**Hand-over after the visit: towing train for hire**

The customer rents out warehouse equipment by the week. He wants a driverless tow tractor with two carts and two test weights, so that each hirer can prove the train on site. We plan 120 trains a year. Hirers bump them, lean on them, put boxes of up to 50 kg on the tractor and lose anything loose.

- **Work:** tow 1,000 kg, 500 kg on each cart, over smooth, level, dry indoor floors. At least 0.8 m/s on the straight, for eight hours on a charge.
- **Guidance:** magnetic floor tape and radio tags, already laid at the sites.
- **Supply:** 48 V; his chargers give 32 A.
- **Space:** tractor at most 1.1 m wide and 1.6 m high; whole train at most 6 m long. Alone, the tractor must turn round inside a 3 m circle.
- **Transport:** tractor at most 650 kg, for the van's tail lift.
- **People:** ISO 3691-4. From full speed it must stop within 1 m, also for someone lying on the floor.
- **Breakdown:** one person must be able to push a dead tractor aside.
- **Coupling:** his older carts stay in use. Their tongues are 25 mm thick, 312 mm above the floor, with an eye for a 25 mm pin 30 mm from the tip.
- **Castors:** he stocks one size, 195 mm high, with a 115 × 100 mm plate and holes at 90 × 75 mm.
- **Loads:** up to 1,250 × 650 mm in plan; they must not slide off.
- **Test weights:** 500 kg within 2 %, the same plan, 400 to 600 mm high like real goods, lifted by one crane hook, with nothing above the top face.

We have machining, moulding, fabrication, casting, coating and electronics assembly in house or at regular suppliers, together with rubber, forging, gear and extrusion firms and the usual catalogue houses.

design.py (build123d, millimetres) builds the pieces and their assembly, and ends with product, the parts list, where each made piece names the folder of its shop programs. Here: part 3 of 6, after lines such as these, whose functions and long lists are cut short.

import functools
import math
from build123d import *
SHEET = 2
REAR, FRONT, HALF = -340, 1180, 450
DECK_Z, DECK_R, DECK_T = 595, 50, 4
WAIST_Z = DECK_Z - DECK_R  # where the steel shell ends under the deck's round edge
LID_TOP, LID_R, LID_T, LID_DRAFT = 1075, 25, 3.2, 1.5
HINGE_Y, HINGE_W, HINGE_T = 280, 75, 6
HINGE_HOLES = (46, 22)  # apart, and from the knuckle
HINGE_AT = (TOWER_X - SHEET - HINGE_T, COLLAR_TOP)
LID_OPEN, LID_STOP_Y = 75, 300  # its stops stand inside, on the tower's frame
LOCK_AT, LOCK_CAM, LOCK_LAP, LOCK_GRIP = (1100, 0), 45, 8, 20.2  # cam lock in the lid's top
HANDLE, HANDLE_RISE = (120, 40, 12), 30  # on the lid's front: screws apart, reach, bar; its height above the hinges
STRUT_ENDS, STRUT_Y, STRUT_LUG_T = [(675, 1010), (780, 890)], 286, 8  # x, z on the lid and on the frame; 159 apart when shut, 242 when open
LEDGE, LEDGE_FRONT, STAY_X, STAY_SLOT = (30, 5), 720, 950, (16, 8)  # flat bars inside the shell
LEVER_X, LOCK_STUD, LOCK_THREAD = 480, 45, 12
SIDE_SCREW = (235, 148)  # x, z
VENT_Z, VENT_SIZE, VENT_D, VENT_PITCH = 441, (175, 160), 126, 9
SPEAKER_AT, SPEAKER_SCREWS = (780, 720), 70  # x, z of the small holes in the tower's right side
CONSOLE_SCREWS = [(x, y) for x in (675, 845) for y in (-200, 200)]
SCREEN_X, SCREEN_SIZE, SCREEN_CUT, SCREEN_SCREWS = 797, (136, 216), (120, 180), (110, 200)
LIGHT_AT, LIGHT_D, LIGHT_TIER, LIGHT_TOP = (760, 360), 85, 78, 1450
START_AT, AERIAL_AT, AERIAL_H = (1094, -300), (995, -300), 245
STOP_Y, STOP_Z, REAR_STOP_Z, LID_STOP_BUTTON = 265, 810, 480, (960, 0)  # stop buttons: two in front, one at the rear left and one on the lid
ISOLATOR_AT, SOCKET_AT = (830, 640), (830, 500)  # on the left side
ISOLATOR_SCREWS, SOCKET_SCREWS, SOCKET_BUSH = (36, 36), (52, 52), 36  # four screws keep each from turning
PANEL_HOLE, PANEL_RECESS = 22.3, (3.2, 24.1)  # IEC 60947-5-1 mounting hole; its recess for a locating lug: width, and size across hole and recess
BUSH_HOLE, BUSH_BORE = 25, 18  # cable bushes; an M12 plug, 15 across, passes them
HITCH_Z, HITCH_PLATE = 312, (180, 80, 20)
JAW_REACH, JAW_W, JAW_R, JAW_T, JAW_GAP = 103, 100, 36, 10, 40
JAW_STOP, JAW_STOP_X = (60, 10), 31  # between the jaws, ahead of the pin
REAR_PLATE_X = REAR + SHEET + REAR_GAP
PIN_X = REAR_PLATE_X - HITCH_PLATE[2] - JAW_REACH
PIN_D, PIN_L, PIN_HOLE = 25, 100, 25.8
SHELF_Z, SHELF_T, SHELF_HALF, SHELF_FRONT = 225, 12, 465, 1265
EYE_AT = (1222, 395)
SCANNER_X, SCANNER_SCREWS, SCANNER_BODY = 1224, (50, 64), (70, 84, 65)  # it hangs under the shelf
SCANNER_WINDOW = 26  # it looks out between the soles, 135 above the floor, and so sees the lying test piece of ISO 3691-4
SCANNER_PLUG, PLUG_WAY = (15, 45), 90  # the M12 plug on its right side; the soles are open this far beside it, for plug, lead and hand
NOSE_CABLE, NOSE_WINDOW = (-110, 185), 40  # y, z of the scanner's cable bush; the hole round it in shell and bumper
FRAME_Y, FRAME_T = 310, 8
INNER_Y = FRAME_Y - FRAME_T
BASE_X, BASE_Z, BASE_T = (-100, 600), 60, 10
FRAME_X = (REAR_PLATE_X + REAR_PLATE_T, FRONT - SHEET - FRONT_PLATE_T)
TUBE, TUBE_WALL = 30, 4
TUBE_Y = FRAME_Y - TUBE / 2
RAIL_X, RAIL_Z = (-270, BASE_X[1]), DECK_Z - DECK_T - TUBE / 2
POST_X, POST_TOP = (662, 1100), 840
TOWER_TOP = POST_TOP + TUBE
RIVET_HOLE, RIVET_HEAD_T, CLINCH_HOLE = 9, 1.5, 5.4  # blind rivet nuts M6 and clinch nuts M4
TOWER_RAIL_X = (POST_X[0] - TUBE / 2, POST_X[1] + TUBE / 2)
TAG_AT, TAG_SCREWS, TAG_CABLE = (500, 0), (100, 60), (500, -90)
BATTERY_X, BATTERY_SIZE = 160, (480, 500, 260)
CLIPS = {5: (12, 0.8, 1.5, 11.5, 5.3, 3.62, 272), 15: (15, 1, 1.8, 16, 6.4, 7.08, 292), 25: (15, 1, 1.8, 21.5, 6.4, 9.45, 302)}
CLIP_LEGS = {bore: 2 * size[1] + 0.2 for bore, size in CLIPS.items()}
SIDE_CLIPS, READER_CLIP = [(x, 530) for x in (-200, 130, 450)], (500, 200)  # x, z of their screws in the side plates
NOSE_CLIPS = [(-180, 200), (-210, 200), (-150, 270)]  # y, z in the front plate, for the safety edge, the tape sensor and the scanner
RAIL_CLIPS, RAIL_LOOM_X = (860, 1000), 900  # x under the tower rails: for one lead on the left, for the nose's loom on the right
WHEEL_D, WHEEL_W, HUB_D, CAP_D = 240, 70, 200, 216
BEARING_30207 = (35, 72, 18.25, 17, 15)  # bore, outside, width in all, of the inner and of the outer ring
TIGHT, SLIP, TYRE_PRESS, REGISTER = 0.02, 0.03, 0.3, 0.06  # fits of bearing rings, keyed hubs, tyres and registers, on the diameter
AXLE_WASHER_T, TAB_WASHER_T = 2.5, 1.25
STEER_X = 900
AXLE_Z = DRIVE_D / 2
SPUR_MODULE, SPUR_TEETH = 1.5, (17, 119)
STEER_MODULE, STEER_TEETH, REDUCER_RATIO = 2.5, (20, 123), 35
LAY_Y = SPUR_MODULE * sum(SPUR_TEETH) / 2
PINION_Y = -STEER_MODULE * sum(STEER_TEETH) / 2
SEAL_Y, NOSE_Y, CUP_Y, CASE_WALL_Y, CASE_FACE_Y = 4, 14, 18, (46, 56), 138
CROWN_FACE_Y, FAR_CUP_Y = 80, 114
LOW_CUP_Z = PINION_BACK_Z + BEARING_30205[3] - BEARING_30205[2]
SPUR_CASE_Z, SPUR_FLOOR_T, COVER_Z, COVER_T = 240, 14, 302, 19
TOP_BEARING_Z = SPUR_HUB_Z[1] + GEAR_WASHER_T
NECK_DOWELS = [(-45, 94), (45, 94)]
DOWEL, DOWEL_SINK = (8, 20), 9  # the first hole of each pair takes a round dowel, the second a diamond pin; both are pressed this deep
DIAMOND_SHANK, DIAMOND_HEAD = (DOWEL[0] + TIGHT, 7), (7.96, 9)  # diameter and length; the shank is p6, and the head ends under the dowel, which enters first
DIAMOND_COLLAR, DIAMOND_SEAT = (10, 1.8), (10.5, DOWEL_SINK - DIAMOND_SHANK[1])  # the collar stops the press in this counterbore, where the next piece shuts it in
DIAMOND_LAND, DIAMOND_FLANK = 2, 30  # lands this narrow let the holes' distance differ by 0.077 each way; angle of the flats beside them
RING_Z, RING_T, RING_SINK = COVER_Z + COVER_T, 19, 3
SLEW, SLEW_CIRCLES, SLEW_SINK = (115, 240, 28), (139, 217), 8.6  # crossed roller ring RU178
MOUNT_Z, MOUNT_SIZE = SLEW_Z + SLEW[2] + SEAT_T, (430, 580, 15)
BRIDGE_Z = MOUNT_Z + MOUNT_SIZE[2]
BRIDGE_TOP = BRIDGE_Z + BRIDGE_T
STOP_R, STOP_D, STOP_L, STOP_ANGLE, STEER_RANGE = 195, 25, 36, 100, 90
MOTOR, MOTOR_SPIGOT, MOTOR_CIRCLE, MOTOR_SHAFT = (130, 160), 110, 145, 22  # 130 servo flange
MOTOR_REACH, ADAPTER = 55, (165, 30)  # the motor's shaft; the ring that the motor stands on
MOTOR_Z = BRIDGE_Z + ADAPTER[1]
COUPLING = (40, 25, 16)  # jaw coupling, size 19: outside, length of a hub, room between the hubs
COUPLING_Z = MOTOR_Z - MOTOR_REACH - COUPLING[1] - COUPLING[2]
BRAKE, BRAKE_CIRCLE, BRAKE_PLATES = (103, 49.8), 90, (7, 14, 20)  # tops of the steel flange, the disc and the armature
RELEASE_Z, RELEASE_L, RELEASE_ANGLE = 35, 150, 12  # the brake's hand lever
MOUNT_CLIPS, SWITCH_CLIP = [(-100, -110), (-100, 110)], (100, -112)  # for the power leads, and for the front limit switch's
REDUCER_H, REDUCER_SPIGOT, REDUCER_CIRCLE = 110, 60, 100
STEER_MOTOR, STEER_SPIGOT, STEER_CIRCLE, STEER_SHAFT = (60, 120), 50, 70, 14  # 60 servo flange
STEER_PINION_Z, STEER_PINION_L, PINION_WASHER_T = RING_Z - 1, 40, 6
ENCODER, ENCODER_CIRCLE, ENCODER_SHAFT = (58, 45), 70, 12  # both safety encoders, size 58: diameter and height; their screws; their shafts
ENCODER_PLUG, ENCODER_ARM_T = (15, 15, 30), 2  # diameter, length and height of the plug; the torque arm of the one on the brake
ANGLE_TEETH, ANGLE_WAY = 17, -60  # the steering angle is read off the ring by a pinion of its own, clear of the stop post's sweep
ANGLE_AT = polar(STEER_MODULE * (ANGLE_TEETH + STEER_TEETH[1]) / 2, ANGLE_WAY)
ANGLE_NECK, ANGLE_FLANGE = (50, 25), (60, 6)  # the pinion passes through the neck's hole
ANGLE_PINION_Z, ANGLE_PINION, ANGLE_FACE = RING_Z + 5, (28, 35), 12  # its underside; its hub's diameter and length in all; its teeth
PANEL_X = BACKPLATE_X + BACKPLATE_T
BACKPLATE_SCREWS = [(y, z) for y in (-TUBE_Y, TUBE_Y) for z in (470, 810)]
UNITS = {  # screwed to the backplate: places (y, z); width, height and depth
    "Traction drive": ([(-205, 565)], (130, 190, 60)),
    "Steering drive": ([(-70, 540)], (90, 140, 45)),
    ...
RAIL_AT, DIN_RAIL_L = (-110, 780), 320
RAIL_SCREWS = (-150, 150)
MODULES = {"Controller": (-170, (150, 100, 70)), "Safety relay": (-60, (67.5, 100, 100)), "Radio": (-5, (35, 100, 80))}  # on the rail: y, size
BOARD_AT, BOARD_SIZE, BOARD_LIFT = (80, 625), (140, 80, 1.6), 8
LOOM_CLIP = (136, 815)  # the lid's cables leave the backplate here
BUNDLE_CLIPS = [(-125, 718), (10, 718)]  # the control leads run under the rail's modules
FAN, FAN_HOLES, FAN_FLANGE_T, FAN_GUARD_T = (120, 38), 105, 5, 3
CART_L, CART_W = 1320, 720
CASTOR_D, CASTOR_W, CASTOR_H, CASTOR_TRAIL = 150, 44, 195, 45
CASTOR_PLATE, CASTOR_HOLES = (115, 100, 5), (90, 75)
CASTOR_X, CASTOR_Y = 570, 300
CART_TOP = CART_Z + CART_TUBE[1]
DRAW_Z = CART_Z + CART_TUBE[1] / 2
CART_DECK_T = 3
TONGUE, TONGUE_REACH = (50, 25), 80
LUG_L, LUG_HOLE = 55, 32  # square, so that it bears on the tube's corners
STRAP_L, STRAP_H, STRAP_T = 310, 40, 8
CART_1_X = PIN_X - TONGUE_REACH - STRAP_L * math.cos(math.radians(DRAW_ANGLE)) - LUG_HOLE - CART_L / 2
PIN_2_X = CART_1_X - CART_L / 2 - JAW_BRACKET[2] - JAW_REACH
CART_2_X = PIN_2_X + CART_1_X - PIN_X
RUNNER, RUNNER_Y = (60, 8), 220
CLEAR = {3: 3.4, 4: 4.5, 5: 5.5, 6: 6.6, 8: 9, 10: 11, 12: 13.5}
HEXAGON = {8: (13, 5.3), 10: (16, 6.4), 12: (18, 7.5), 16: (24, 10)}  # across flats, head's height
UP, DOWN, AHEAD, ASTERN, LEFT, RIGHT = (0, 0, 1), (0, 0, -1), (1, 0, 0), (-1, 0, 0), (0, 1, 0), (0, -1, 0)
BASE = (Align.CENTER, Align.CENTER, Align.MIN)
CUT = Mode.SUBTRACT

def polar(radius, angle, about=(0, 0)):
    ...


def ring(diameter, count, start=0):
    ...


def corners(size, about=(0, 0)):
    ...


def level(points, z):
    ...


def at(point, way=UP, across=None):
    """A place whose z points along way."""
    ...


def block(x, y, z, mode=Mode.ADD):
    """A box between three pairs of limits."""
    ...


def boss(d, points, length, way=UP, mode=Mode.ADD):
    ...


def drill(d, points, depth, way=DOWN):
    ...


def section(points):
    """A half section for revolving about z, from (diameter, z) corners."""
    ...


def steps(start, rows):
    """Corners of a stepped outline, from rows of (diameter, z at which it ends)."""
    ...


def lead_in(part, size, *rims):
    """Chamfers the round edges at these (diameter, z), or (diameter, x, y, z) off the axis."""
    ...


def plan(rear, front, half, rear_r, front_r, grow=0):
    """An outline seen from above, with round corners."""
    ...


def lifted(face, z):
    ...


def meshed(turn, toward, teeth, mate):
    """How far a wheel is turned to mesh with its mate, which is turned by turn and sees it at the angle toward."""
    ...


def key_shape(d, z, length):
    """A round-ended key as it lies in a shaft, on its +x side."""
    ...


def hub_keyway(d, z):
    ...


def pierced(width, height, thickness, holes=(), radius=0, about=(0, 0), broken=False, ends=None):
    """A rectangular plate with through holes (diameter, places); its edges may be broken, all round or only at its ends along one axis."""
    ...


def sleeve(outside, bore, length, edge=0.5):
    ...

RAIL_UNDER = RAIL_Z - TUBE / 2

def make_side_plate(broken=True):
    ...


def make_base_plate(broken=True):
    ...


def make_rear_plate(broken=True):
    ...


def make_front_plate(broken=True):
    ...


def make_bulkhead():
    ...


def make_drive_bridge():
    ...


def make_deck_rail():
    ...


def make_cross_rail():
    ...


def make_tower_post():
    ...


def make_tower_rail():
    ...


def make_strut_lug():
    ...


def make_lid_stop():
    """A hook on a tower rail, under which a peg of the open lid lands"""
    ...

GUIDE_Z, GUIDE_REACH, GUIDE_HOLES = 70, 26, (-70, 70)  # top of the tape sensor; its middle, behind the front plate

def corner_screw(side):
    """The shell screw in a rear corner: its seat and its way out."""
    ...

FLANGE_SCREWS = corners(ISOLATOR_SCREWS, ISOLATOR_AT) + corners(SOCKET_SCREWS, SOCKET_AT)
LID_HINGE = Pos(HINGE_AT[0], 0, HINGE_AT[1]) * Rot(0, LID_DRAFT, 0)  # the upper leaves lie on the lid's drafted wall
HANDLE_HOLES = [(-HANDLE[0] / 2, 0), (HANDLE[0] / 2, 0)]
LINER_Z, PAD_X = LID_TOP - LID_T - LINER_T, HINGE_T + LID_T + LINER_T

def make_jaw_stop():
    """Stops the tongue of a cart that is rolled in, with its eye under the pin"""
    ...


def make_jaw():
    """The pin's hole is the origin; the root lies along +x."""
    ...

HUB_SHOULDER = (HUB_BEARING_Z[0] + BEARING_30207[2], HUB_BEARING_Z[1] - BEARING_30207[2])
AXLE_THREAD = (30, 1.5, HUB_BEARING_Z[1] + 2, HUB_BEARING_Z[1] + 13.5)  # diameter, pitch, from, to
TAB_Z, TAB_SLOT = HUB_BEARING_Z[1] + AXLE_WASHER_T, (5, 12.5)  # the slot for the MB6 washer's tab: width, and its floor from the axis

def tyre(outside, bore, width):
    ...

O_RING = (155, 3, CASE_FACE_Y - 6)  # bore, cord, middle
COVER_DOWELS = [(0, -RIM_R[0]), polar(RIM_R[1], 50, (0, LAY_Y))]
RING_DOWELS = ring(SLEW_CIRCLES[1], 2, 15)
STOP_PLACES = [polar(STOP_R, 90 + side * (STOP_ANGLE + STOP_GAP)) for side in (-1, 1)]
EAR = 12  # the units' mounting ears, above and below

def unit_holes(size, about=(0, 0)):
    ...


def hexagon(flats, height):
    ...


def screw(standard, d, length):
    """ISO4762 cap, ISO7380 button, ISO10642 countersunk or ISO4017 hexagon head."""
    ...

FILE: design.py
def make_rivet_nut():
    """As it is set, its neck swells to fill the hole; the fold behind the wall is left out"""
    with BuildPart() as nut:
        outside = steps(-16.5, [(8.9, -10), (RIVET_HOLE, 0), (13, RIVET_HEAD_T)])
        revolve(section([*outside, *steps(RIVET_HEAD_T, [(7.2, -10), (6, -16.5)])]), Axis.Z)
    return nut.part


def clip_band(bore):
    """A P-clip; the cable runs along y above the origin."""
    width, band, liner, reach, hole, _, _ = CLIPS[bore]
    loop, bend, end = bore / 2 + liner + band / 2, 1.5 + band / 2, reach + width / 2
    middle, upper = loop + band / 2, CLIP_LEGS[bore] - band / 2
    fall = math.degrees(math.asin((middle - upper - bend) / (loop + bend)))
    heel = polar(loop + bend, fall)[0]
    with BuildPart() as clip:
        with BuildLine(Plane.XZ) as path:
            Line((end, band / 2), (0, band / 2))
            CenterArc((0, middle), loop, -90, -270 - fall)
            CenterArc((heel, upper + bend), bend, 180 - fall, 90 + fall)
            Line((heel, upper), (end, upper))
        with BuildSketch(Plane((end, 0, band / 2), LEFT, ASTERN)):
            Rectangle(width, band)
        sweep(path=path.line)
        drill(hole, [(reach, 0, 0)], 5, UP)
        fillet(clip.edges().filter_by(Axis.Z).group_by(Axis.X)[-1], 0.4 * width)
    return clip.part


def clip_liner(bore):
    width, band, liner, _, _, straight, arc = CLIPS[bore]
    with BuildPart() as rubber:
        with BuildSketch(Plane.YZ) as channel:
            with Locations((0, (band + liner - 0.8) / 2)):
                Rectangle(width + 2.4, band + liner + 0.8)
            with Locations((0, band / 2)):
                Rectangle(width + 0.1, band + 0.1, mode=CUT)
            with Locations((0, -0.5)):
                Rectangle(width - 4, 1.2, mode=CUT)
        extrude(amount=straight)
        revolve(channel.sketch, Axis((0, 0, bore / 2 + liner + band), LEFT), arc)
        split(bisect_by=Plane.XY)
    return rubber.part


STRUT_L, STRUT_RISE, STRUT_END, STRUT_TUBE = 245, 9, 16, (15, 120)  # extended; the balls' middles, off their lugs; from there to tube and rod


def make_strut_stud():
    with BuildPart() as stud:
        add(hexagon(8, 0.35 * STRUT_RISE))
        boss(4.32, [(0, 0, 0)], STRUT_RISE)
        boss(6, [(0, 0, 0)], 10, DOWN)
        with Locations((0, 0, STRUT_RISE)):
            Sphere(4)
    return stud.part


def ball_socket(x, way):
    with BuildPart() as socket:
        boss(13, [(x, 0, STRUT_RISE - 2.4)], 8)
        fillet(socket.faces().sort_by(Axis.Z)[-1].edges(), 1.2)
        boss(8, [(x + way * 5.2, 0, STRUT_RISE)], STRUT_END - 5.2, (way, 0, 0))
        with Locations((x, 0, STRUT_RISE)):
            Sphere(4.1, mode=CUT)
    return socket.part


def make_strut_tube():
    d, length = STRUT_TUBE
    with BuildPart() as tube:
        boss(d, [(STRUT_END, 0, STRUT_RISE)], length, AHEAD)
        fillet(tube.faces().sort_by(Axis.X)[0].edges(), 3)
        fillet(tube.faces().sort_by(Axis.X)[-1].edges(), 1.5)
        with Locations(at((STRUT_END + length - 9, 0, STRUT_RISE), AHEAD)):
            Torus(d / 2 + 0.6, 1.2, mode=CUT)
        drill(6.2, [(STRUT_END + length, 0, STRUT_RISE)], length - 6, ASTERN)
        add(ball_socket(0, 1))
    return tube.part


def make_strut_rod():
    with BuildPart() as piston_rod:
        boss(6, [(STRUT_L - STRUT_END, 0, STRUT_RISE)], STRUT_TUBE[1] - 5, ASTERN)
        add(ball_socket(STRUT_L, -1))
    return piston_rod.part


def rod(d, length, edge=0.5):
    with BuildPart() as part:
        Cylinder(d / 2, abs(length), align=(Align.CENTER, Align.CENTER, Align.MIN if length > 0 else Align.MAX))
        chamfer(part.edges().filter_by(GeomType.CIRCLE), edge)
    return part.part


def make_diamond_pin():
    """Its two lands bear toward +y and -y, across the line to its dowel"""
    (head, length), root = DIAMOND_HEAD, DIAMOND_SHANK[1] + DIAMOND_COLLAR[1]
    slope = math.tan(math.radians(DIAMOND_FLANK))
    waist = (DIAMOND_LAND + slope * math.sqrt(head ** 2 - DIAMOND_LAND ** 2)) / 2
    with BuildPart() as pin:
        boss(head, [(0, 0, root)], length)
        lead_in(pin, 1, (head, root + length))
        with BuildSketch(Plane.XY.offset(root)):
            Polygon((waist, 0), (0, waist / slope), (-waist, 0), (0, -waist / slope), align=None)
        extrude(amount=length, mode=Mode.INTERSECT)
        boss(DIAMOND_COLLAR[0], [(0, 0, DIAMOND_SHANK[1])], DIAMOND_COLLAR[1])
        boss(DIAMOND_SHANK[0], [(0, 0, 0)], DIAMOND_SHANK[1])
        lead_in(pin, 0.5, (DIAMOND_SHANK[0], 0))
    return pin.part


def raceway(size, z):
    """Diameter of a taper bearing's outer raceway; the outer ring's back is z = 0."""
    return size[0] + 0.64 * (size[1] - size[0]) + 2 * z * math.tan(math.radians(14))


def taper_cup(size):
    _, outside, _, _, width = size
    with BuildPart() as cup:
        revolve(section([(raceway(size, 0), 0), (outside - 2, 0), (outside, 1), (outside, width), (raceway(size, width), width)]), Axis.Z)
    return cup.part


def taper_cone(size):
    bore, outside, whole, width, _ = size
    low, high, roller = whole - 0.85 * width, whole - 0.25 * width, 0.22 * (outside - bore)
    track = lambda z: raceway(size, z) - 2 * roller
    with BuildPart() as cone:
        revolve(section([(bore, whole - width), (track(low) + 1, whole - width), (track(high) + 1, high), (track(high) + 6, high), (track(high) + 6, whole), (bore, whole)]), Axis.Z)
        lead_in(cone, 1, (bore, whole - width), (bore, whole))
        middle = (low + high) / 2 - 0.6
        with Locations(*[Rot(0, 0, 360 * k / 16) * Pos((raceway(size, middle) - 1.03 * roller) / 2 - 0.05, 0, middle) * Rot(0, 14, 0) for k in range(16)]):
            Cylinder(roller / 2, 0.85 * (high - low))
    return cone.part


def ball_bearing_ring(size, inner, balls=0):
    """The inner ring carries the balls, if they are drawn."""
    bore, outside, width = size
    wall, track, ball = 0.16 * (outside - bore), (outside + bore) / 4, 0.147 * (outside - bore)
    with BuildPart() as race:
        add(sleeve(bore + 2 * wall, bore, width, 0.3) if inner else sleeve(outside, outside - 2 * wall if balls else bore + 2 * wall + 0.2, width, 0.3))
        with Locations((0, 0, width / 2)):
            if balls and inner:
                with PolarLocations(track, balls):
                    Sphere(ball)
            elif balls:
                Torus(track, ball + 0.02, mode=CUT)
    return race.part


def slewing_race(inner):
    bore, outside, width = SLEW
    track, vee = (bore + outside) / 2 + (-0.25 if inner else 0.25), 8
    with BuildPart() as race:
        edge = bore if inner else outside
        revolve(section([(edge, 0), (track, 0), (track, width / 2 - vee), (track + 2 * vee, width / 2), (track, width / 2 + vee), (track, width), (edge, width)]), Axis.Z)
        lead_in(race, 1, (edge, 0), (edge, width))
        if inner:
            drill(8, level(ring(SLEW_CIRCLES[0], 12), width), width)
        else:
            drill(CLEAR[8], level(ring(SLEW_CIRCLES[1], 12), width), width)
            drill(14, level(ring(SLEW_CIRCLES[1], 12), width), SLEW_SINK)
    return race.part


def shaft_seal(shaft, outside, width):
    with BuildPart() as seal:
        revolve(section([(outside, 0), (outside, width), (outside - 4, width), (outside - 4, 2), (shaft + 5, 2), (shaft + 5, 6), (shaft, 6), (shaft, 4), (shaft + 2, 0)]), Axis.Z)
    return seal.part


def make_o_ring():
    with BuildPart() as o_ring:
        Torus((O_RING[0] + O_RING[1]) / 2, O_RING[1] / 2)
    return o_ring.part


def make_axle_nut():
    with BuildPart() as nut:
        add(sleeve(45, AXLE_THREAD[0], 7))
        with PolarLocations(22.5, 4):
            Box(4, 5, 14, mode=CUT)
    return nut.part


def make_tab_washer():
    """MB6; one of its thirteen tabs stands bent up in a slot of the nut."""
    half = TAB_SLOT[0] / 2 - 0.1
    with BuildPart() as lock:
        add(sleeve(38, AXLE_THREAD[0] + 0.1, TAB_WASHER_T, 0))
        block((TAB_SLOT[1] + 0.1, 20.6), (-half, half), (0, TAB_WASHER_T))
        block((20.6, 20.6 + TAB_WASHER_T), (-half, half), (0, 5))
        with Locations(*[Rot(0, 0, 360 * k / 13) * Pos(21.5, 0, 0) for k in range(1, 13)]):
            Box(6, 2 * half, TAB_WASHER_T, align=BASE)
    return lock.part


def make_circlip():
    with BuildPart() as clip:
        add(sleeve(30, 23.9, 1.2, 0))
        block((0, 16), (-1.5, 1.5), (0, 1.2), CUT)
    return clip.part


def make_oil_plug():
    """DIN 910, M12 x 1.5, on its sealing ring."""
    with BuildPart() as plug:
        revolve(section([(0, -10.5), *steps(-10.5, [(12, 0), (15.5, 1.5), (17, 4.5)]), (0, 4.5)]), Axis.Z)
        add(hexagon(13, 10.5))
    return plug.part


def make_level_plug():
    """DIN 906, M10 x 1."""
    with BuildPart() as plug:
        add(rod(10, -8, 0.6))
        add(Pos(0, 0, -4) * hexagon(5, 4), mode=CUT)
    return plug.part


def coupling_teeth(count, start, z, height):
    """Jaws or the spider's legs, 30 degrees wide."""
    with BuildPart() as teeth:
        with Locations(*[Rot(0, 0, start + 360 * k / count) * Pos(0, 0, z) for k in range(count)]):
            Cylinder(COUPLING[0] / 2, height, 30, align=None)
    return teeth.part


def make_coupling_hub():
    outside, length, gap = COUPLING
    with BuildPart() as hub:
        Cylinder(outside / 2, length, align=BASE)
        add(coupling_teeth(3, 15, length, gap - 2))
        drill(MOTOR_SHAFT + SLIP, [(0, 0, 0)], length, UP)
        drill(MOTOR_SHAFT + 1, [(0, 0, length)], gap, UP)
        lead_in(hub, 0.5, (MOTOR_SHAFT + SLIP, 0))
        hub_keyway(MOTOR_SHAFT, (0, length))
        drill(5, [(-outside / 2, 0, length / 2)], outside / 2, AHEAD)
    return hub.part


def make_coupling_spider():
    height = COUPLING[2] - 4
    with BuildPart() as spider:
        add(coupling_teeth(6, -15, 0, height))
        Cylinder(MOTOR_SHAFT / 2, height, align=BASE)
        drill(18, [(0, 0, height)], height)
    return spider.part


def servo_case(size, flange, spigot, circle, bolt, shaft, plugs):
    """A servo motor's frame and windings; the flange lies on z = 0 and the plugs face -x."""
    square, length = size
    with BuildPart() as case:
        Box(square, square, length, align=BASE)
        fillet(case.edges().filter_by(Axis.Z), 5)
        with Locations(*level(corners((square, square)), flange)):
            relief = square - circle / math.sqrt(2) + 2.4 * bolt  # room for the screws' heads
            Box(relief, relief, length, align=BASE, mode=CUT)
        boss(spigot - 0.03, [(0, 0, 0)], 3, DOWN)
        drill(CLEAR[bolt], level(ring(circle, 4, 45), length), length)
        drill(shaft + 3.1, [(0, 0, length)], length + 3)
        drill(0.5 * square + 1, [(0, 0, 0.8 * length)], 0.62 * length)
        for z in plugs:
            boss(square / 5, [(-square / 2, 0, z)], 20, ASTERN)
    return case.part


def servo_rotor(size, shaft, reach):
    square, length = size
    with BuildPart() as rotor:
        rows = [(shaft + TIGHT / 2, -3), (shaft + 3, 0.18 * length + 0.5), (0.5 * square, 0.8 * length - 0.5), (shaft + 3, length - 1)]
        revolve(section([(0, -reach), *steps(-reach, rows), (0, length - 1)]), Axis.Z)
    return rotor.part


MOTOR_PLUGS, STEER_PLUGS = (95, 135), (70, 100)  # power and encoder, above the flange
MOTOR_FLANGE_T, STEER_FLANGE_T = 12, 6


def make_traction_motor():
    with BuildPart() as motor:
        add(servo_case(MOTOR, MOTOR_FLANGE_T, MOTOR_SPIGOT, MOTOR_CIRCLE, 8, MOTOR_SHAFT, MOTOR_PLUGS))
        drill(5, level(ring(BRAKE_CIRCLE, 3), MOTOR[1]), 16)
    return motor.part


def make_traction_rotor():
    with BuildPart() as rotor:
        add(servo_rotor(MOTOR, MOTOR_SHAFT, MOTOR_REACH))
        boss(19, [(0, 0, MOTOR[1] - 1)], 29)
        boss(ENCODER_SHAFT, [(0, 0, MOTOR[1])], BRAKE[1] + 28)  # on through the brake, into the safety encoder
        add([key_shape(MOTOR_SHAFT, -37, 32), key_shape(19, MOTOR[1] + 17, 18), key_shape(ENCODER_SHAFT, MOTOR[1] + BRAKE[1] + 16, 16)])
    return rotor.part


def make_steering_rotor():
    with BuildPart() as rotor:
        add(servo_rotor(STEER_MOTOR, STEER_SHAFT, 30))
        add(key_shape(STEER_SHAFT, -18, 20))
    return rotor.part


ENCODER_HOLES = ring(ENCODER_CIRCLE, 2, 90)


def make_brake_body():
    """The coil's body, and the steel flange that the disc rubs on."""
    (outside, length), (flange, _, armature) = BRAKE, BRAKE_PLATES
    with BuildPart() as brake:
        boss(outside, [(0, 0, 0)], flange)
        boss(9, level(ring(BRAKE_CIRCLE, 3), 0), length)
        boss(outside, [(0, 0, length)], length - armature - 0.2, DOWN)
        boss(6, [(0, -outside / 2 - 8, RELEASE_Z)], outside + 16, LEFT)  # the lever's trunnions
        block((-outside / 2 - 12, 10 - outside / 2), (-18, 18), (RELEASE_Z - 10, RELEASE_Z + 10))  # plugs of the coil, and of the switches on armature and lever
        drill(36, [(0, 0, length)], length)
        drill(5.3, level(ring(BRAKE_CIRCLE, 3), length), length)
        drill(4, level(ENCODER_HOLES, length), 8)
    return brake.part


def make_brake_armature():
    _, low, high = BRAKE_PLATES
    with BuildPart() as plate:
        revolve(section([(36, low), (BRAKE[0], low), (BRAKE[0], high), (36, high)]), Axis.Z)
        drill(9.2, level(ring(BRAKE_CIRCLE, 3), high), high - low)
    return plate.part


def make_brake_disc():
    low, high, _ = BRAKE_PLATES
    with BuildPart() as disc:
        revolve(section([(19, low), *steps(low, [(77, high), (30, low + 20)]), (19, low + 20)]), Axis.Z)
        hub_keyway(19, (low, low + 20))
    return disc.part


def make_brake_lever():
    """Lifted, it draws the armature off the disc and latches; its pull rods are left out"""
    bore = BRAKE[0] + 7
    with BuildPart() as lever:
        Cylinder(bore / 2 + 3, 12)
        block((-bore, -8), (-bore, bore), (-6, 6), CUT)
        boss(8, [(0, 0, 0)], RELEASE_L, AHEAD)
        Cylinder(bore / 2, 12, mode=CUT)
        drill(6.2, [(0, -bore, 0)], 2 * bore, LEFT)
        with Locations((RELEASE_L, 0, 0)):
            Sphere(11)
    return lever.part


ENCODER_HUB = (24, 2, 32)  # outside, from, to


def make_wheel_encoder():
    """Its sprung torque arm is screwed to the brake's back, and is drawn flat"""
    (d, height), (hub, low, high) = ENCODER, ENCODER_HUB
    with BuildPart() as encoder:
        Cylinder(ENCODER_CIRCLE / 2 + 5, ENCODER_ARM_T, align=BASE)
        Cylinder(d / 2, height, align=BASE)
        boss(ENCODER_PLUG[0], [(0, 0, ENCODER_PLUG[2])], d / 2 + ENCODER_PLUG[1], ASTERN)
        drill(hub - 4, [(0, 0, 0)], low, UP)
        drill(hub + 0.1, [(0, 0, low - 0.1)], high - low + 0.2, UP)
        drill(CLEAR[4], level(ENCODER_HOLES, ENCODER_ARM_T), ENCODER_ARM_T)
    return encoder.part


def make_wheel_encoder_hub():
    outside, low, high = ENCODER_HUB
    with BuildPart() as hub:
        boss(outside, [(0, 0, low)], high - low)
        drill(ENCODER_SHAFT + SLIP, [(0, 0, high)], high - low)
        lead_in(hub, 0.5, (ENCODER_SHAFT + SLIP, low))
        hub_keyway(ENCODER_SHAFT, (low, high))
    return hub.part


def make_angle_encoder():
    (square, flange), (neck, reach) = ANGLE_FLANGE, ANGLE_NECK
    with BuildPart() as encoder:
        add(pierced(square, square, flange, [(CLEAR[5], ring(ENCODER_CIRCLE, 4, 45))], 5))
        Cylinder(ENCODER[0] / 2, ENCODER[1], align=BASE)
        boss(neck - 0.03, [(0, 0, 0)], reach, DOWN)
        boss(ENCODER_PLUG[0], [(0, 0, ENCODER[1])], ENCODER_PLUG[1])
        drill(17.1, [(0, 0, -reach)], reach, UP)
        drill(30, [(0, 0, 0)], 10.2, UP)
    return encoder.part

def make_angle_encoder_shaft():
    end = ANGLE_PINION_Z + 5 - BRIDGE_Z
    with BuildPart() as shaft:
        revolve(section([(0, end), *steps(end, [(ENCODER_SHAFT, ANGLE_PINION_Z + ANGLE_PINION[1] - BRIDGE_Z), (17, 0.1), (29, 10.1)]), (0, 10.1)]), Axis.Z)
        lead_in(shaft, 0.5, (ENCODER_SHAFT, end))
        add(key_shape(ENCODER_SHAFT, end + 15, 20))
    return shaft.part


REDUCER_FLANGE_T, REDUCER_STAGE = 10, 62
PINION_SEAT = STEER_PINION_Z + STEER_PINION_L - BRIDGE_Z


def make_reducer_case():
    with BuildPart() as case:
        add(pierced(90, 90, REDUCER_FLANGE_T, [(CLEAR[6], ring(REDUCER_CIRCLE, 4, 45))], 6))
        Cylinder(41, REDUCER_H, align=BASE)
        boss(REDUCER_SPIGOT - 0.03, [(0, 0, 0)], 5, DOWN)
        drill(25.1, [(0, 0, REDUCER_H)], REDUCER_H + 5)
        drill(64, [(0, 0, REDUCER_STAGE)], 40)
        drill(STEER_SPIGOT, [(0, 0, REDUCER_H)], 4)
        drill(5, level(ring(STEER_CIRCLE, 4, 45), REDUCER_H), 14)
    return case.part


def make_reducer_input():
    with BuildPart() as hub:
        revolve(section([(0, REDUCER_STAGE - 6), *steps(REDUCER_STAGE - 6, [(40, REDUCER_STAGE - 0.5), (25, REDUCER_H - 6)]), (0, REDUCER_H - 6)]), Axis.Z)
        drill(STEER_SHAFT + SLIP, [(0, 0, REDUCER_H)], 31)
        hub_keyway(STEER_SHAFT, (REDUCER_H - 31, REDUCER_H))
    return hub.part


def make_reducer_output():
    end = PINION_SEAT - STEER_PINION_L + 1
    with BuildPart() as shaft:
        revolve(section([(0, end), *steps(end, [(20, PINION_SEAT), (25, REDUCER_STAGE - 39.5), (63, REDUCER_STAGE - 6.2)]), (0, REDUCER_STAGE - 6.2)]), Axis.Z)
        add(key_shape(20, end + 19, 32))
        drill(8, [(0, 0, end)], 22, UP)
    return shaft.part


def make_proximity_switch():
    with BuildPart() as switch:
        Cylinder(6, 50, align=BASE)
        Cylinder(4.5, 60, align=BASE)
    return switch.part


def thin_nut(d, flats, height):
    with BuildPart() as nut:
        add(hexagon(flats, height))
        Cylinder(d / 2, 3 * height, mode=CUT)
    return nut.part


def grommet(hole, bore, panel):
    """The panel lies under z = 0."""
    with BuildPart() as part:
        boss(hole + 5, [(0, 0, 0), (0, 0, -panel - 2)], 2)
        fillet(part.edges().filter_by(GeomType.CIRCLE), 0.8)
        boss(hole, [(0, 0, 0)], panel, DOWN)
        drill(bore, [(0, 0, 2)], panel + 4)
        fillet([e for e in part.edges().filter_by(GeomType.CIRCLE) if abs(2 * e.radius - bore) < 0.01], 0.4)
    return part.part


def make_cable_bush():
    with BuildPart() as bush:
        revolve(section([(BUSH_BORE, -10), (BUSH_HOLE - 1, -10), *steps(-9, [(BUSH_HOLE, 0), (BUSH_HOLE + 6, 3)]), (BUSH_BORE, 3)]), Axis.Z)
    return bush.part


def make_eye_bolt():
    """DIN 580, M12."""
    with BuildPart() as bolt:
        Cone(15, 11, 9, align=BASE)
        with Locations(Pos(0, 0, 27) * Rot(90, 0, 0)):
            Torus(21, 6)
        boss(12, [(0, 0, 0)], 20, DOWN)
    return bolt.part


def make_r_clip():
    """Its straight leg runs along x through the pin."""
    grip = PIN_D / 2 + 2
    with BuildPart() as clip:
        with BuildLine() as wire:
            leg = Line((-30, 0), (34, 0))
            eye = JernArc(leg @ 1, (1, 0), 9, 215)
            Spline(eye @ 1, (grip + 3, 9), (0, grip), (-grip - 3, 9), (-30, 13), tangents=(eye % 1, (-1, 0.6)))
        with BuildSketch(Plane.YZ.offset(-30)):
            Circle(2)
        sweep(path=wire.wire())
    return clip.part


def make_clamping_lever():
    """The deck lid's lock and its handle, which points along x. Its necked stud stays captive in a nut on the lid."""
    with BuildPart() as lever:
        stud = steps(-LOCK_STUD, [(8, LOCK_THREAD - LOCK_STUD), (6, 7.5), (18, 0)])
        revolve(section([(0, -LOCK_STUD), *stud, (46, 0), (46, 14), (40, 48), (30, 54), (0, 54)]), Axis.Z)
        with BuildSketch(Plane.XZ) as handle:
            Polygon((0, 22), (60, 18), (112, 16), (112, 28), (60, 48), (0, 50), align=None)
            fillet(handle.vertices().filter_by_position(Axis.X, 100, 120), 5)
        extrude(amount=12, both=True)
    return lever.part


def make_lid_handle():
    apart, reach, bar = HANDLE
    with BuildPart() as handle:
        with BuildLine(Plane.XZ) as path:
            FilletPolyline((-apart / 2, 0), (-apart / 2, reach), (apart / 2, reach), (apart / 2, 0), radius=1.5 * bar)
        with BuildSketch(), Locations(HANDLE_HOLES[0]):
            Circle(bar / 2)
        sweep(path=path.wire())
        drill(6, level(HANDLE_HOLES, 0), 14, UP)
    return handle.part


def make_lock_barrel():
    """Its housing carries three dials beside the knob"""
    with BuildPart() as barrel:
        boss(19, [(0, 0, 0)], 20, DOWN)
        Box(19, 16, 40, mode=Mode.INTERSECT)
        block((-38, 12), (-12, 12), (0, 12))
        boss(12, [(x, 0, 8) for x in (-35, -27, -19)], 5, AHEAD)
        Cylinder(6.55, 40, mode=CUT)
    return barrel.part


def make_lock_plug():
    with BuildPart() as plug:
        boss(13, [(0, 0, 12.2)], LOCK_GRIP + 12.2, DOWN)
        boss(20, [(0, 0, 12.2)], 4)
        block((-9, 9), (-2.5, 2.5), (16.2, 26))
        drill(4, [(0, 0, -LOCK_GRIP)], 6, UP)
    return plug.part


def make_lock_cam():
    """Locked, it points along x; the square that drives it is left out"""
    with BuildPart() as cam:
        extrude(lifted(plan(-8, LOCK_CAM, 8, 7, 3), -LOCK_GRIP - 2), 2)
        drill(CLEAR[4], [(0, 0, -LOCK_GRIP)], 2)
    return cam.part


def hinge_leaf(upper):
    """The knuckle runs along y; the leaves' backs lie on x = HINGE_T."""
    way, half = 1 if upper else -1, HINGE_W / 2
    with BuildPart() as leaf:
        with BuildSketch(Plane.YZ), Locations((0, way * (half + HINGE_T + 0.5) / 2)):
            RectangleRounded(HINGE_W, half - HINGE_T - 0.5, 5)
        extrude(amount=HINGE_T)
        for y in [(-14.8, 14.8)] if upper else [(-half + 5, -15), (15, half - 5)]:
            boss(2 * HINGE_T - 0.4, [(0, y[0], 0)], y[1] - y[0], LEFT)
            block((0, HINGE_T - 0.2), y, (0, way * 10))
        boss(6.1 if upper else 6, [(0, -half + 5, 0)], HINGE_W - 10, LEFT, CUT if upper else Mode.ADD)
        drill(CLEAR[6], [(0, side * HINGE_HOLES[0] / 2, way * HINGE_HOLES[1]) for side in (-1, 1)], HINGE_T, AHEAD)
    return leaf.part


def operator(outline, d=22, behind=16):
    """The front of a panel device, from (diameter, z) corners, with its threaded bush."""
    with BuildPart() as part:
        revolve(section([(0, -behind), (d, -behind), (d, 0), *outline, (0, outline[-1][1])]), Axis.Z)
    return part.part


def keyed_operator(outline):
    """A device that is turned; its lug lies in the panel's recess."""
    half = PANEL_RECESS[0] / 2 - 0.15
    with BuildPart() as part:
        add(operator(outline))
        block((-half, half), (0, PANEL_RECESS[1] - PANEL_HOLE / 2 - 0.3), (0.2 - SHEET, 0))
    return part.part


def make_stop_button():
    return keyed_operator([(29.5, 0), (29.5, 11), (20, 11), (20, 20), (40, 20), (40, 32), (32, 38), (16, 39)])


def make_start_button():
    return operator([(36, 0), (36, 16), (32, 20)])


DEVICE_FLANGE_T = 6


def make_isolator():
    with BuildPart() as knob:
        add(operator([(64, 0), (64, DEVICE_FLANGE_T), (40, DEVICE_FLANGE_T), (40, 18)]))
        block((-28, 28), (-7, 7), (10, 34))
        drill(CLEAR[4], level(corners(ISOLATOR_SCREWS), DEVICE_FLANGE_T), DEVICE_FLANGE_T)
    return knob.part


def make_charge_socket():
    with BuildPart() as socket:
        add(operator([(52, 0), (52, 24), (48, 26)], SOCKET_BUSH))
        add(pierced(66, 66, DEVICE_FLANGE_T, [(CLEAR[4], corners(SOCKET_SCREWS))], 7))
    return socket.part


def make_aerial():
    return operator([(18, 0), (18, 6), (7, 10), (4, AERIAL_H)], 12, 12)


def contact_block(width, depth, bush=22):
    """Screws onto a panel device's bush from behind."""
    with BuildPart() as part:
        Cylinder(bush / 2 + 4, 8, align=BASE)
        block((-width / 2, width / 2), (-width / 2, width / 2), (8, depth))
        drill(bush, [(0, 0, 0)], 15, UP)
    return part.part


LIGHT_H = LIGHT_TOP - LID_TOP
LIGHT_TIERS = [LIGHT_H - 6 - (3 - k) * LIGHT_TIER for k in range(3)]  # green, amber, red
LENS_H, LIGHT_STUD = LIGHT_TIER - 8, 16


def make_stack_light():
    with BuildPart() as light:
        tiers = [row for z, top in zip(LIGHT_TIERS, [*LIGHT_TIERS[1:], LIGHT_H]) for row in ((LIGHT_D - 6, z + LENS_H), (LIGHT_D, top))]
        rows = [(22, 0), (64, 8), (28, 62), (LIGHT_D, LIGHT_TIERS[0]), *tiers]
        revolve(section([(0, -LIGHT_STUD), *steps(-LIGHT_STUD, rows), (0, LIGHT_H)]), Axis.Z)
    return light.part


def make_screen():
    with BuildPart() as screen:
        add(pierced(*SCREEN_SIZE, 5, [(CLEAR[4], corners(SCREEN_SCREWS))], 5))
        with Locations((0, 0, 5)):
            Box(92, 156, 1, mode=CUT)
        Box(SCREEN_CUT[0] - 2, SCREEN_CUT[1] - 2, 18, align=(Align.CENTER, Align.CENTER, Align.MAX))
    return screen.part


def make_speaker():
    with BuildPart() as speaker:
        add(pierced(82, 82, 8, [(CLEAR[3], corners((SPEAKER_SCREWS,) * 2))], 6))
        revolve(section([(0, 8), (72, 8), (44, 28), (44, 42), (0, 42)]), Axis.Z)
        Cone(34, 10, 14, align=BASE, mode=CUT)
    return speaker.part


def make_fan():
    size, depth = FAN
    with BuildPart() as fan:
        with Locations((0, 0, 0), (0, 0, depth - FAN_FLANGE_T)):
            add(pierced(size, size, FAN_FLANGE_T, [(4.3, corners((FAN_HOLES,) * 2)), (size - 5, [(0, 0)])], 5))
        add(sleeve(size - 1, size - 5, depth, 0))
        Cylinder(22, depth, align=BASE)
        with Locations((0, 0, depth - 2)), PolarLocations(40, 4, 45):
            Box(42, 5, 4)
        with Locations(*[Rot(0, 0, 360 * k / 7) * Pos(37, 0, 17) * Rot(40, 0, 0) for k in range(7)]):
            Box(34, 30, 1.5)
    return fan.part


def make_fan_guard():
    with BuildPart() as guard:
        add(pierced(FAN[0], FAN[0], FAN_GUARD_T, [(CLEAR[4], corners((FAN_HOLES,) * 2))], 5))
        with GridLocations(51, 8, 2, 12):
            Box(48, 5.5, 2 * FAN_GUARD_T, mode=CUT)
    return guard.part


def make_tube_plug():
    """Its ribs, 1 mm over the bore, are drawn pressed flat"""
    bore = TUBE - 2 * TUBE_WALL
    with BuildPart() as plug:
        add(pierced(TUBE, TUBE, 3, radius=1.5 * TUBE_WALL))
        add(Pos(0, 0, -12) * pierced(bore + 0.04, bore + 0.04, 12, radius=0.5 * TUBE_WALL))
    return plug.part


SCANNER_SOCKET = at((0, SCANNER_BODY[1] / 2, SHELF_Z - SHELF_T - NOSE_CABLE[1]), LEFT)


def make_scanner():
    """Its foot is on z = 0; the cone is its window."""
    depth, width, height = SCANNER_BODY
    top = height + SCANNER_WINDOW
    with BuildPart() as scanner:
        add(pierced(depth, width, height, radius=5))
        revolve(section([(0, height), (58, height), (depth, top), (depth, top + 8), (0, top + 8)]), Axis.Z)
        drill(5, level(corners(SCANNER_SCREWS), 0), 10, UP)
        boss(12, [SCANNER_SOCKET.position], 10, LEFT)
    return scanner.part


def make_scanner_plug():
    """IEC 61076-2-101, M12, straight."""
    d, length = SCANNER_PLUG
    with BuildPart() as plug:
        revolve(section([(0, 10), (12, 10), (12, 0), (d, 0), (d, 14), (d - 2, 14), (d - 2, length - 12), (8, length), (0, length)]), Axis.Z)
    return plug.part


def make_tape_sensor():
    with BuildPart() as sensor:
        block((-14, 14), (-90, 90), (-38, 0))
        drill(5, [(0, y, 0) for y in GUIDE_HOLES], 12)
    return sensor.part


def make_tag_reader():
    with BuildPart() as reader:
        add(pierced(116, 76, 5, [(CLEAR[5], corners(TAG_SCREWS))], 5))
        block((-40, 40), (-38, 38), (5, 26))
    return reader.part


BATTERY_POLES = [(200, 170), (200, 110), (200, 50)]  # plus, minus and the management's CAN plug


def make_battery():
    with BuildPart() as battery:
        Box(*BATTERY_SIZE, align=BASE)
        fillet(battery.edges().filter_by(Axis.Z) + battery.edges().group_by(Axis.Z)[0], 6)
        boss(26, level(BATTERY_POLES, BATTERY_SIZE[2]), 16)
        for x in (-140, 140):  # handles
            block((x - 8, x + 8), (-60, 60), (BATTERY_SIZE[2], BATTERY_SIZE[2] + 36))
            block((x - 8, x + 8), (-50, 50), (BATTERY_SIZE[2], BATTERY_SIZE[2] + 26), CUT)
    return battery.part


def panel_unit(name, fins=0):
    """A boxed unit with two mounting ears; its plugs are on the front."""
    width, height, depth = size = UNITS[name][1]
    with BuildPart() as unit:
        add(pierced(width, height + 2 * EAR, 3, [(CLEAR[4], unit_holes(size))], 3))
        Box(width, height, depth - 8, align=BASE)
        for end in (-1, 1):
            block((4 - width / 2, width / 2 - 4), (end * (height / 2 - 4), end * (height / 2 - 26)), (0, depth))
        if fins:
            with Locations((0, 0, depth - 8)), GridLocations((width - 12) / (fins - 1), 0, fins, 1):
                Box(3, height - 64, 8, align=BASE)
    return unit.part


def make_din_rail():
    """EN 60715, 35 x 7.5."""
    with BuildPart() as rail:
        with BuildSketch(Plane.YZ):
            Polygon((0, 0), (13.5, 0), (13.5, 6.5), (17.5, 6.5), (17.5, 7.5), (12.5, 7.5), (12.5, 1), (0, 1), align=None)
            mirror(about=Plane.YZ)
        extrude(amount=DIN_RAIL_L / 2, both=True)
        drill(CLEAR[4], [(y, 0, 1) for y in RAIL_SCREWS], 1)
    return rail.part


def rail_module(name):
    width, height, depth = MODULES[name][1]
    with BuildPart() as module:
        block((-width / 2, width / 2), (-height / 2, height / 2), (4, depth - 8))
        block((-width, width), (-17.5, 17.5), (6.5, 7.5), CUT)
        block((-width, width), (-14, 14), (0, 7.5), CUT)
        for end in (-1, 1):
            block((2 - width / 2, width / 2 - 2), (end * (height / 2 - 4), end * (height / 2 - 26)), (10, depth))
    return module.part


# Castors hang from z = 0; their wheels are built about the axle, which runs along z.
CASTOR_DROP, FORK_Y = CASTOR_H - CASTOR_D / 2, CASTOR_W / 2 + 3
CASTOR_RIM, TREAD_RIB = CASTOR_D - 32, 10  # the tread is cast round a rib


def make_castor_plate():
    with BuildPart() as plate:
        add(Pos(0, 0, -CASTOR_PLATE[2]) * pierced(*CASTOR_PLATE, [(CLEAR[10], corners(CASTOR_HOLES))], 8))
        boss(76, [(0, 0, 0)], 16, DOWN)
        boss(20, [(0, 0, 0)], 26.1, DOWN)
        boss(30, [(0, 0, -26.1)], 5, DOWN)
    return plate.part


def castor_legs(trail, top):
    with BuildPart() as legs:
        with BuildSketch(Plane.XZ):
            Polygon((-36, top), (-36, top - 14), (-trail - 19, -CASTOR_DROP + 4), (-trail + 17, -CASTOR_DROP - 9), (36, top - 32), (36, top), align=None)
            with Locations((-trail, -CASTOR_DROP)):
                Circle(20)
        extrude(amount=FORK_Y + 4, both=True)
        block((-100, 100), (-FORK_Y, FORK_Y), (-CASTOR_H, top - 5), CUT)
        boss(12, [(-trail, -FORK_Y, -CASTOR_DROP)], 2 * FORK_Y, LEFT)
        for side in (-1, 1):
            add(at((-trail, side * (FORK_Y + 4), -CASTOR_DROP), (0, side, 0)) * hexagon(*HEXAGON[12]))
    return legs.part


def make_swivel_fork():
    with BuildPart() as fork:
        add(castor_legs(CASTOR_TRAIL, -21))
        boss(76, [(0, 0, -16)], 10, DOWN)
        drill(20.1, [(0, 0, 0)], 30)
    return fork.part


def fixed_castor(pedal):
    with BuildPart() as bracket:
        add(Pos(0, 0, -CASTOR_PLATE[2]) * pierced(*CASTOR_PLATE, [(CLEAR[10], corners(CASTOR_HOLES))], 8))
        add(castor_legs(0, 0))
        if pedal:
            for y in (-FORK_Y - 2, FORK_Y + 2):
                block((-72, -30), (y - 2, y + 2), (-42, -24))
            block((-95, -64), (-FORK_Y - 4, FORK_Y + 4), (-42, -37))
    return bracket.part


def make_castor_tread():
    with BuildPart() as tread:
        add(Pos(0, 0, -CASTOR_W / 2) * tyre(CASTOR_D, CASTOR_RIM, CASTOR_W))
        Cylinder((CASTOR_RIM + TREAD_RIB) / 2, TREAD_RIB, mode=CUT)
    return tread.part


def make_castor_centre():
    rim, half = CASTOR_RIM, CASTOR_W / 2
    outline = [(12.1, FORK_Y - 0.3), (34, FORK_Y - 0.3), (42, half - 8), (rim - 16, half - 8), (rim - 10, half), (rim, half), (rim, TREAD_RIB / 2), (rim + TREAD_RIB, TREAD_RIB / 2)]
    with BuildPart() as centre:
        revolve(section([*outline, *[(d, -z) for d, z in outline[::-1]]]), Axis.Z)
    return centre.part


# ================================================================ assembly
PLACES, BOXES, SCREWS = {}, {}, {}


def placed(name, piece, places):
    """The copies of a piece; their places are noted for the order of assembly."""
    PLACES[name] = [place if isinstance(place, Location) else Pos(*place) for place in places]
    shapes = [place * piece for place in PLACES[name]]
    BOXES[name] = [shape.bounding_box(optimal=False) for shape in shapes]
    return shapes


def screwed(name, standard, d, length, places):
    SCREWS[name] = (standard, d, length)
    return placed(name, screw(standard, d, length), places)


def on(frame, points, z=0, flip=False):
    """Places at the (x, y) points of a frame."""
    return [frame * Pos(x, y, z) * Rot(180 * flip, 0, 0) for x, y in points]


def along(frames, *heights, flip=False):
    """Places along the z of each frame."""
    return [frame * Pos(0, 0, z) * Rot(180 * flip, 0, 0) for frame in frames for z in heights]


def across(x):
    """Stands a plate across the vehicle, with its back at x."""
    return at((x, 0, 0), AHEAD)


def beside(x, y, z, thickness):
    """Stands two plates lengthwise, with their inner faces at y and -y."""
    return [at((x, y + thickness, z), RIGHT), at((x, -y, z), RIGHT)]


def outward(points, y):
    """Places that face outward on both sides, at the (x, z) points."""
    return [at((x, side * y, z), (0, side, 0)) for side in (1, -1) for x, z in points]


def on_panel(y, z):
    return at((PANEL_X, y, z), AHEAD)


if __name__ == "__main__":
    here, SIDES = [Location()], (1, -1)
    axles = outward([(0, WHEEL_D / 2)], FRAME_Y)
    unit = Pos(STEER_X, 0, 0)
    axle = at((STEER_X, 0, AXLE_Z), LEFT, UP)
    lay = at((STEER_X, LAY_Y, 0), UP, RIGHT)
    rotor = unit * Rot(0, 0, meshed(-90, -90, *SPUR_TEETH))
    reducer = Pos(STEER_X, PINION_Y, BRIDGE_Z)
    pinion = Pos(STEER_X, PINION_Y, 0) * Rot(0, 0, meshed(0, -90, *STEER_TEETH))
    brake_z = MOTOR_Z + MOTOR[1]
    encoder_z, angle_encoder = brake_z + BRAKE[1], unit * Pos(*ANGLE_AT, BRIDGE_Z)
    angle_pinion = unit * Pos(*ANGLE_AT) * Rot(0, 0, meshed(0, ANGLE_WAY, ANGLE_TEETH, STEER_TEETH[1]))
    coupling = along([rotor], COUPLING_Z) + along([rotor], COUPLING_Z + 2 * COUPLING[1] + COUPLING[2], flip=True)
    hub_bearings = [place for frame in axles for place in along([frame], HUB_SHOULDER[0], flip=True) + along([frame], HUB_SHOULDER[1])]
    shaft_bearings = along([axle], CUP_Y) + along([axle], FAR_CUP_Y, flip=True)
    low_bearing, top_bearing = along([lay], LOW_CUP_Z), along([lay], TOP_BEARING_Z)
    pin_pairs = [level(holes, z - DOWEL_SINK) for holes, z in ((NECK_DOWELS, SPUR_CASE_Z), (COVER_DOWELS, COVER_Z), (RING_DOWELS, RING_Z))]
    stop_posts = on(unit, [(0, STOP_R)], RING_Z) + on(unit, STOP_PLACES, MOUNT_Z, flip=True)
    grille = at((REAR, 0, VENT_Z), ASTERN)
    hinges = [Pos(HINGE_AT[0], side * HINGE_Y, HINGE_AT[1]) for side in SIDES]
    leaves = [LID_HINGE * Pos(0, side * HINGE_Y, 0) for side in SIDES]
    leaf_holes = lambda frames, way: [frame * at((0, side * HINGE_HOLES[0] / 2, way * HINGE_HOLES[1]), ASTERN) for frame in frames for side in SIDES]
    stops = [*[at((FRONT, side * STOP_Y, STOP_Z), AHEAD) for side in SIDES], at((REAR, STOP_Y, REAR_STOP_Z), ASTERN, RIGHT), Pos(*LID_STOP_BUTTON, LID_TOP - LID_T)]
    lock = [Pos(*LOCK_AT, LID_TOP) * Rot(0, 0, 90)]
    scanner = at((SCANNER_X, 0, SHELF_Z - SHELF_T), DOWN)
    isolator, socket = ([at((x, HALF, z), LEFT)] for x, z in (ISOLATOR_AT, SOCKET_AT))
    flange_screws = [at((x, HALF, z), LEFT) for x, z in FLANGE_SCREWS]
    start, aerial, light = ([Pos(x, y, LID_TOP)] for x, y in (START_AT, AERIAL_AT, LIGHT_AT))
    speaker = at((SPEAKER_AT[0], SHEET - HALF, SPEAKER_AT[1]), LEFT)
    reader = at((*TAG_AT, BASE_Z), DOWN)
    shell_screws = outward([SIDE_SCREW], HALF) + [at(*corner_screw(side), UP) for side in SIDES]
    stay_seats = [Pos(STAY_X, side * TUBE_Y, TOWER_TOP + RIVET_HEAD_T) for side in SIDES]
    ledge_z = WAIST_Z - LEDGE[1] / 2
    strut_way = Vector(STRUT_ENDS[1][0] - STRUT_ENDS[0][0], 0, STRUT_ENDS[1][1] - STRUT_ENDS[0][1]).normalized()
    strut_tops, strut_feet = ([at((x, side * STRUT_Y, z), (0, -side, 0), strut_way * way) for side in SIDES] for (x, z), way in zip(STRUT_ENDS, SIDES))
    console_screws = [at((x, y, LINER_Z), DOWN, ASTERN) for x, y in CONSOLE_SCREWS]
    lid_looms = [on_panel(*LOOM_CLIP) * Pos(0, 0, RIVET_HEAD_T), console_screws[0]]
    nose_looms = along([at((RAIL_LOOM_X, -TUBE_Y, POST_TOP), DOWN, RIGHT), at((POST_X[1] + TUBE / 2, *BACKPLATE_SCREWS[0]), AHEAD, RIGHT)], RIVET_HEAD_T)
    control_clips, power_clips = [on_panel(*place) * Pos(0, 0, RIVET_HEAD_T) * Rot(0, 0, 90) for place in BUNDLE_CLIPS], on(unit, MOUNT_CLIPS, BRIDGE_Z)
    fan_clips, stop_clips = ([at((x, -side * INNER_Y, z), (0, side, 0), UP) for x, z in SIDE_CLIPS] for side in SIDES)
    nose_clips, rail_clips = [at((FRAME_X[1], y, z), ASTERN) for y, z in NOSE_CLIPS], [at((x, TUBE_Y, POST_TOP), DOWN, LEFT) for x in RAIL_CLIPS]
    reader_clip, switch_clip = at((READER_CLIP[0], -INNER_Y, READER_CLIP[1]), LEFT), unit * Pos(*SWITCH_CLIP, BRIDGE_Z) * Rot(0, 0, -90)
    cable_clips = [*fan_clips, *stop_clips, reader_clip, *nose_clips, *rail_clips, switch_clip]
    fan_holes, speaker_holes = corners((FAN_HOLES,) * 2), corners((SPEAKER_SCREWS,) * 2)
    eye_bolts = [Pos(EYE_AT[0], side * EYE_AT[1], SHELF_Z) * Rot(0, 0, side * 45) for side in SIDES]
    units = {name: [on_panel(*place) for place in places] for name, (places, _) in UNITS.items()}
    board = on_panel(*BOARD_AT)
    carts = [Pos(CART_1_X, 0, 0), Pos(CART_2_X, 0, 0)]
    weights = along(carts, CART_TOP + CART_DECK_T + RUNNER[1])
    each_cart = lambda *places: [cart * place for cart in carts for place in places]
    each_weight = lambda *places: [weight * place for weight in weights for place in places]
    jaw_z = (-JAW_GAP / 2 - JAW_T, JAW_GAP / 2)
    eyes = [Pos(PIN_X, 0, HITCH_Z), Pos(PIN_2_X, 0, HITCH_Z)]
    draw_roots = [(x + CART_L / 2 + LUG_HOLE, DRAW_Z) for x in (CART_1_X, CART_2_X)]
    draw_bolts = [draw_roots[0], (PIN_X - TONGUE_REACH, HITCH_Z), draw_roots[1], (PIN_2_X - TONGUE_REACH, HITCH_Z)]
    disc_seats = [seat for point in draw_bolts for seat in outward([point], TONGUE[0] / 2 + STRAP_T)]
    jaw_stops = [eye * at((JAW_STOP_X + JAW_STOP[1] / 2, 0, 0), LEFT, UP) for eye in eyes]
    castors = {(k, end): on(cart, [(end * CASTOR_X, side * CASTOR_Y) for side in SIDES], CASTOR_H) for k, cart in enumerate(carts) for end in SIDES}
    wheels = {(k, end): [place * at((-CASTOR_TRAIL * (end > 0), 0, -CASTOR_DROP), LEFT) for place in places] for (k, end), places in castors.items()}
    cup_35, cone_35 = taper_cup(BEARING_30207), taper_cone(BEARING_30207)
    jaw, jaw_stop, castor_plate, fork, centre = make_jaw(), make_jaw_stop(), make_castor_plate(), make_swivel_fork(), make_castor_centre()
    tread = make_castor_tread()
    lens = sleeve(LIGHT_D, LIGHT_D - 6, LENS_H, 0)

    assembly = Compound(children=[
        *placed("Base plate", make_base_plate(), [(0, 0, BASE_Z)]),  # Base plate
        *placed("Side plate", make_side_plate(), beside(0, INNER_Y, 0, FRAME_T)),  # Side plate
        *placed("Rear plate", make_rear_plate(), [across(REAR_PLATE_X)]),  # Rear plate
        *placed("Front plate", make_front_plate(), [across(FRAME_X[1])]),  # Front plate
        *placed("Bulkhead", make_bulkhead(), [across(BASE_X[1] - FRAME_T)]),  # Bulkhead
        *placed("Drive bridge", make_drive_bridge(), [(STEER_X, 0, BRIDGE_Z)]),  # Drive bridge
        *placed("Deck rail", make_deck_rail(), [at((RAIL_X[0], side * TUBE_Y, RAIL_Z), AHEAD, UP) for side in SIDES]),  # Deck rail
        *placed("Weld nut", thin_nut(8, 13, 6.5), [(LEVER_X, TUBE_Y, z) for z in (RAIL_UNDER - 6.5, DECK_Z + SHEET)]),  # Weld nut
        *placed("Cross rail", make_cross_rail(), [at((x, TUBE / 2 - TUBE_Y, z), LEFT) for x, z in ((RAIL_X[0] + TUBE / 2, RAIL_Z), (RAIL_X[1] - TUBE / 2, RAIL_Z), *((x, POST_TOP + TUBE / 2) for x in POST_X))]),  # Cross rail
        *placed("Tower post", make_tower_post(), [(x, side * TUBE_Y, BRIDGE_TOP) for x in POST_X for side in SIDES]),  # Tower post
        *placed("Tower rail", make_tower_rail(), [at((TOWER_RAIL_X[0], side * TUBE_Y, POST_TOP + TUBE / 2), AHEAD, UP) for side in SIDES]),  # Tower rail
        *placed("Strut lug", make_strut_lug(), beside(STRUT_ENDS[1][0], STRUT_Y, TOWER_TOP, STRUT_LUG_T)),  # Strut lug
        *placed("Lid stop", make_lid_stop(), beside(HINGE_AT[0], LID_STOP_Y, TOWER_TOP, STRUT_LUG_T)),  # Lid stop
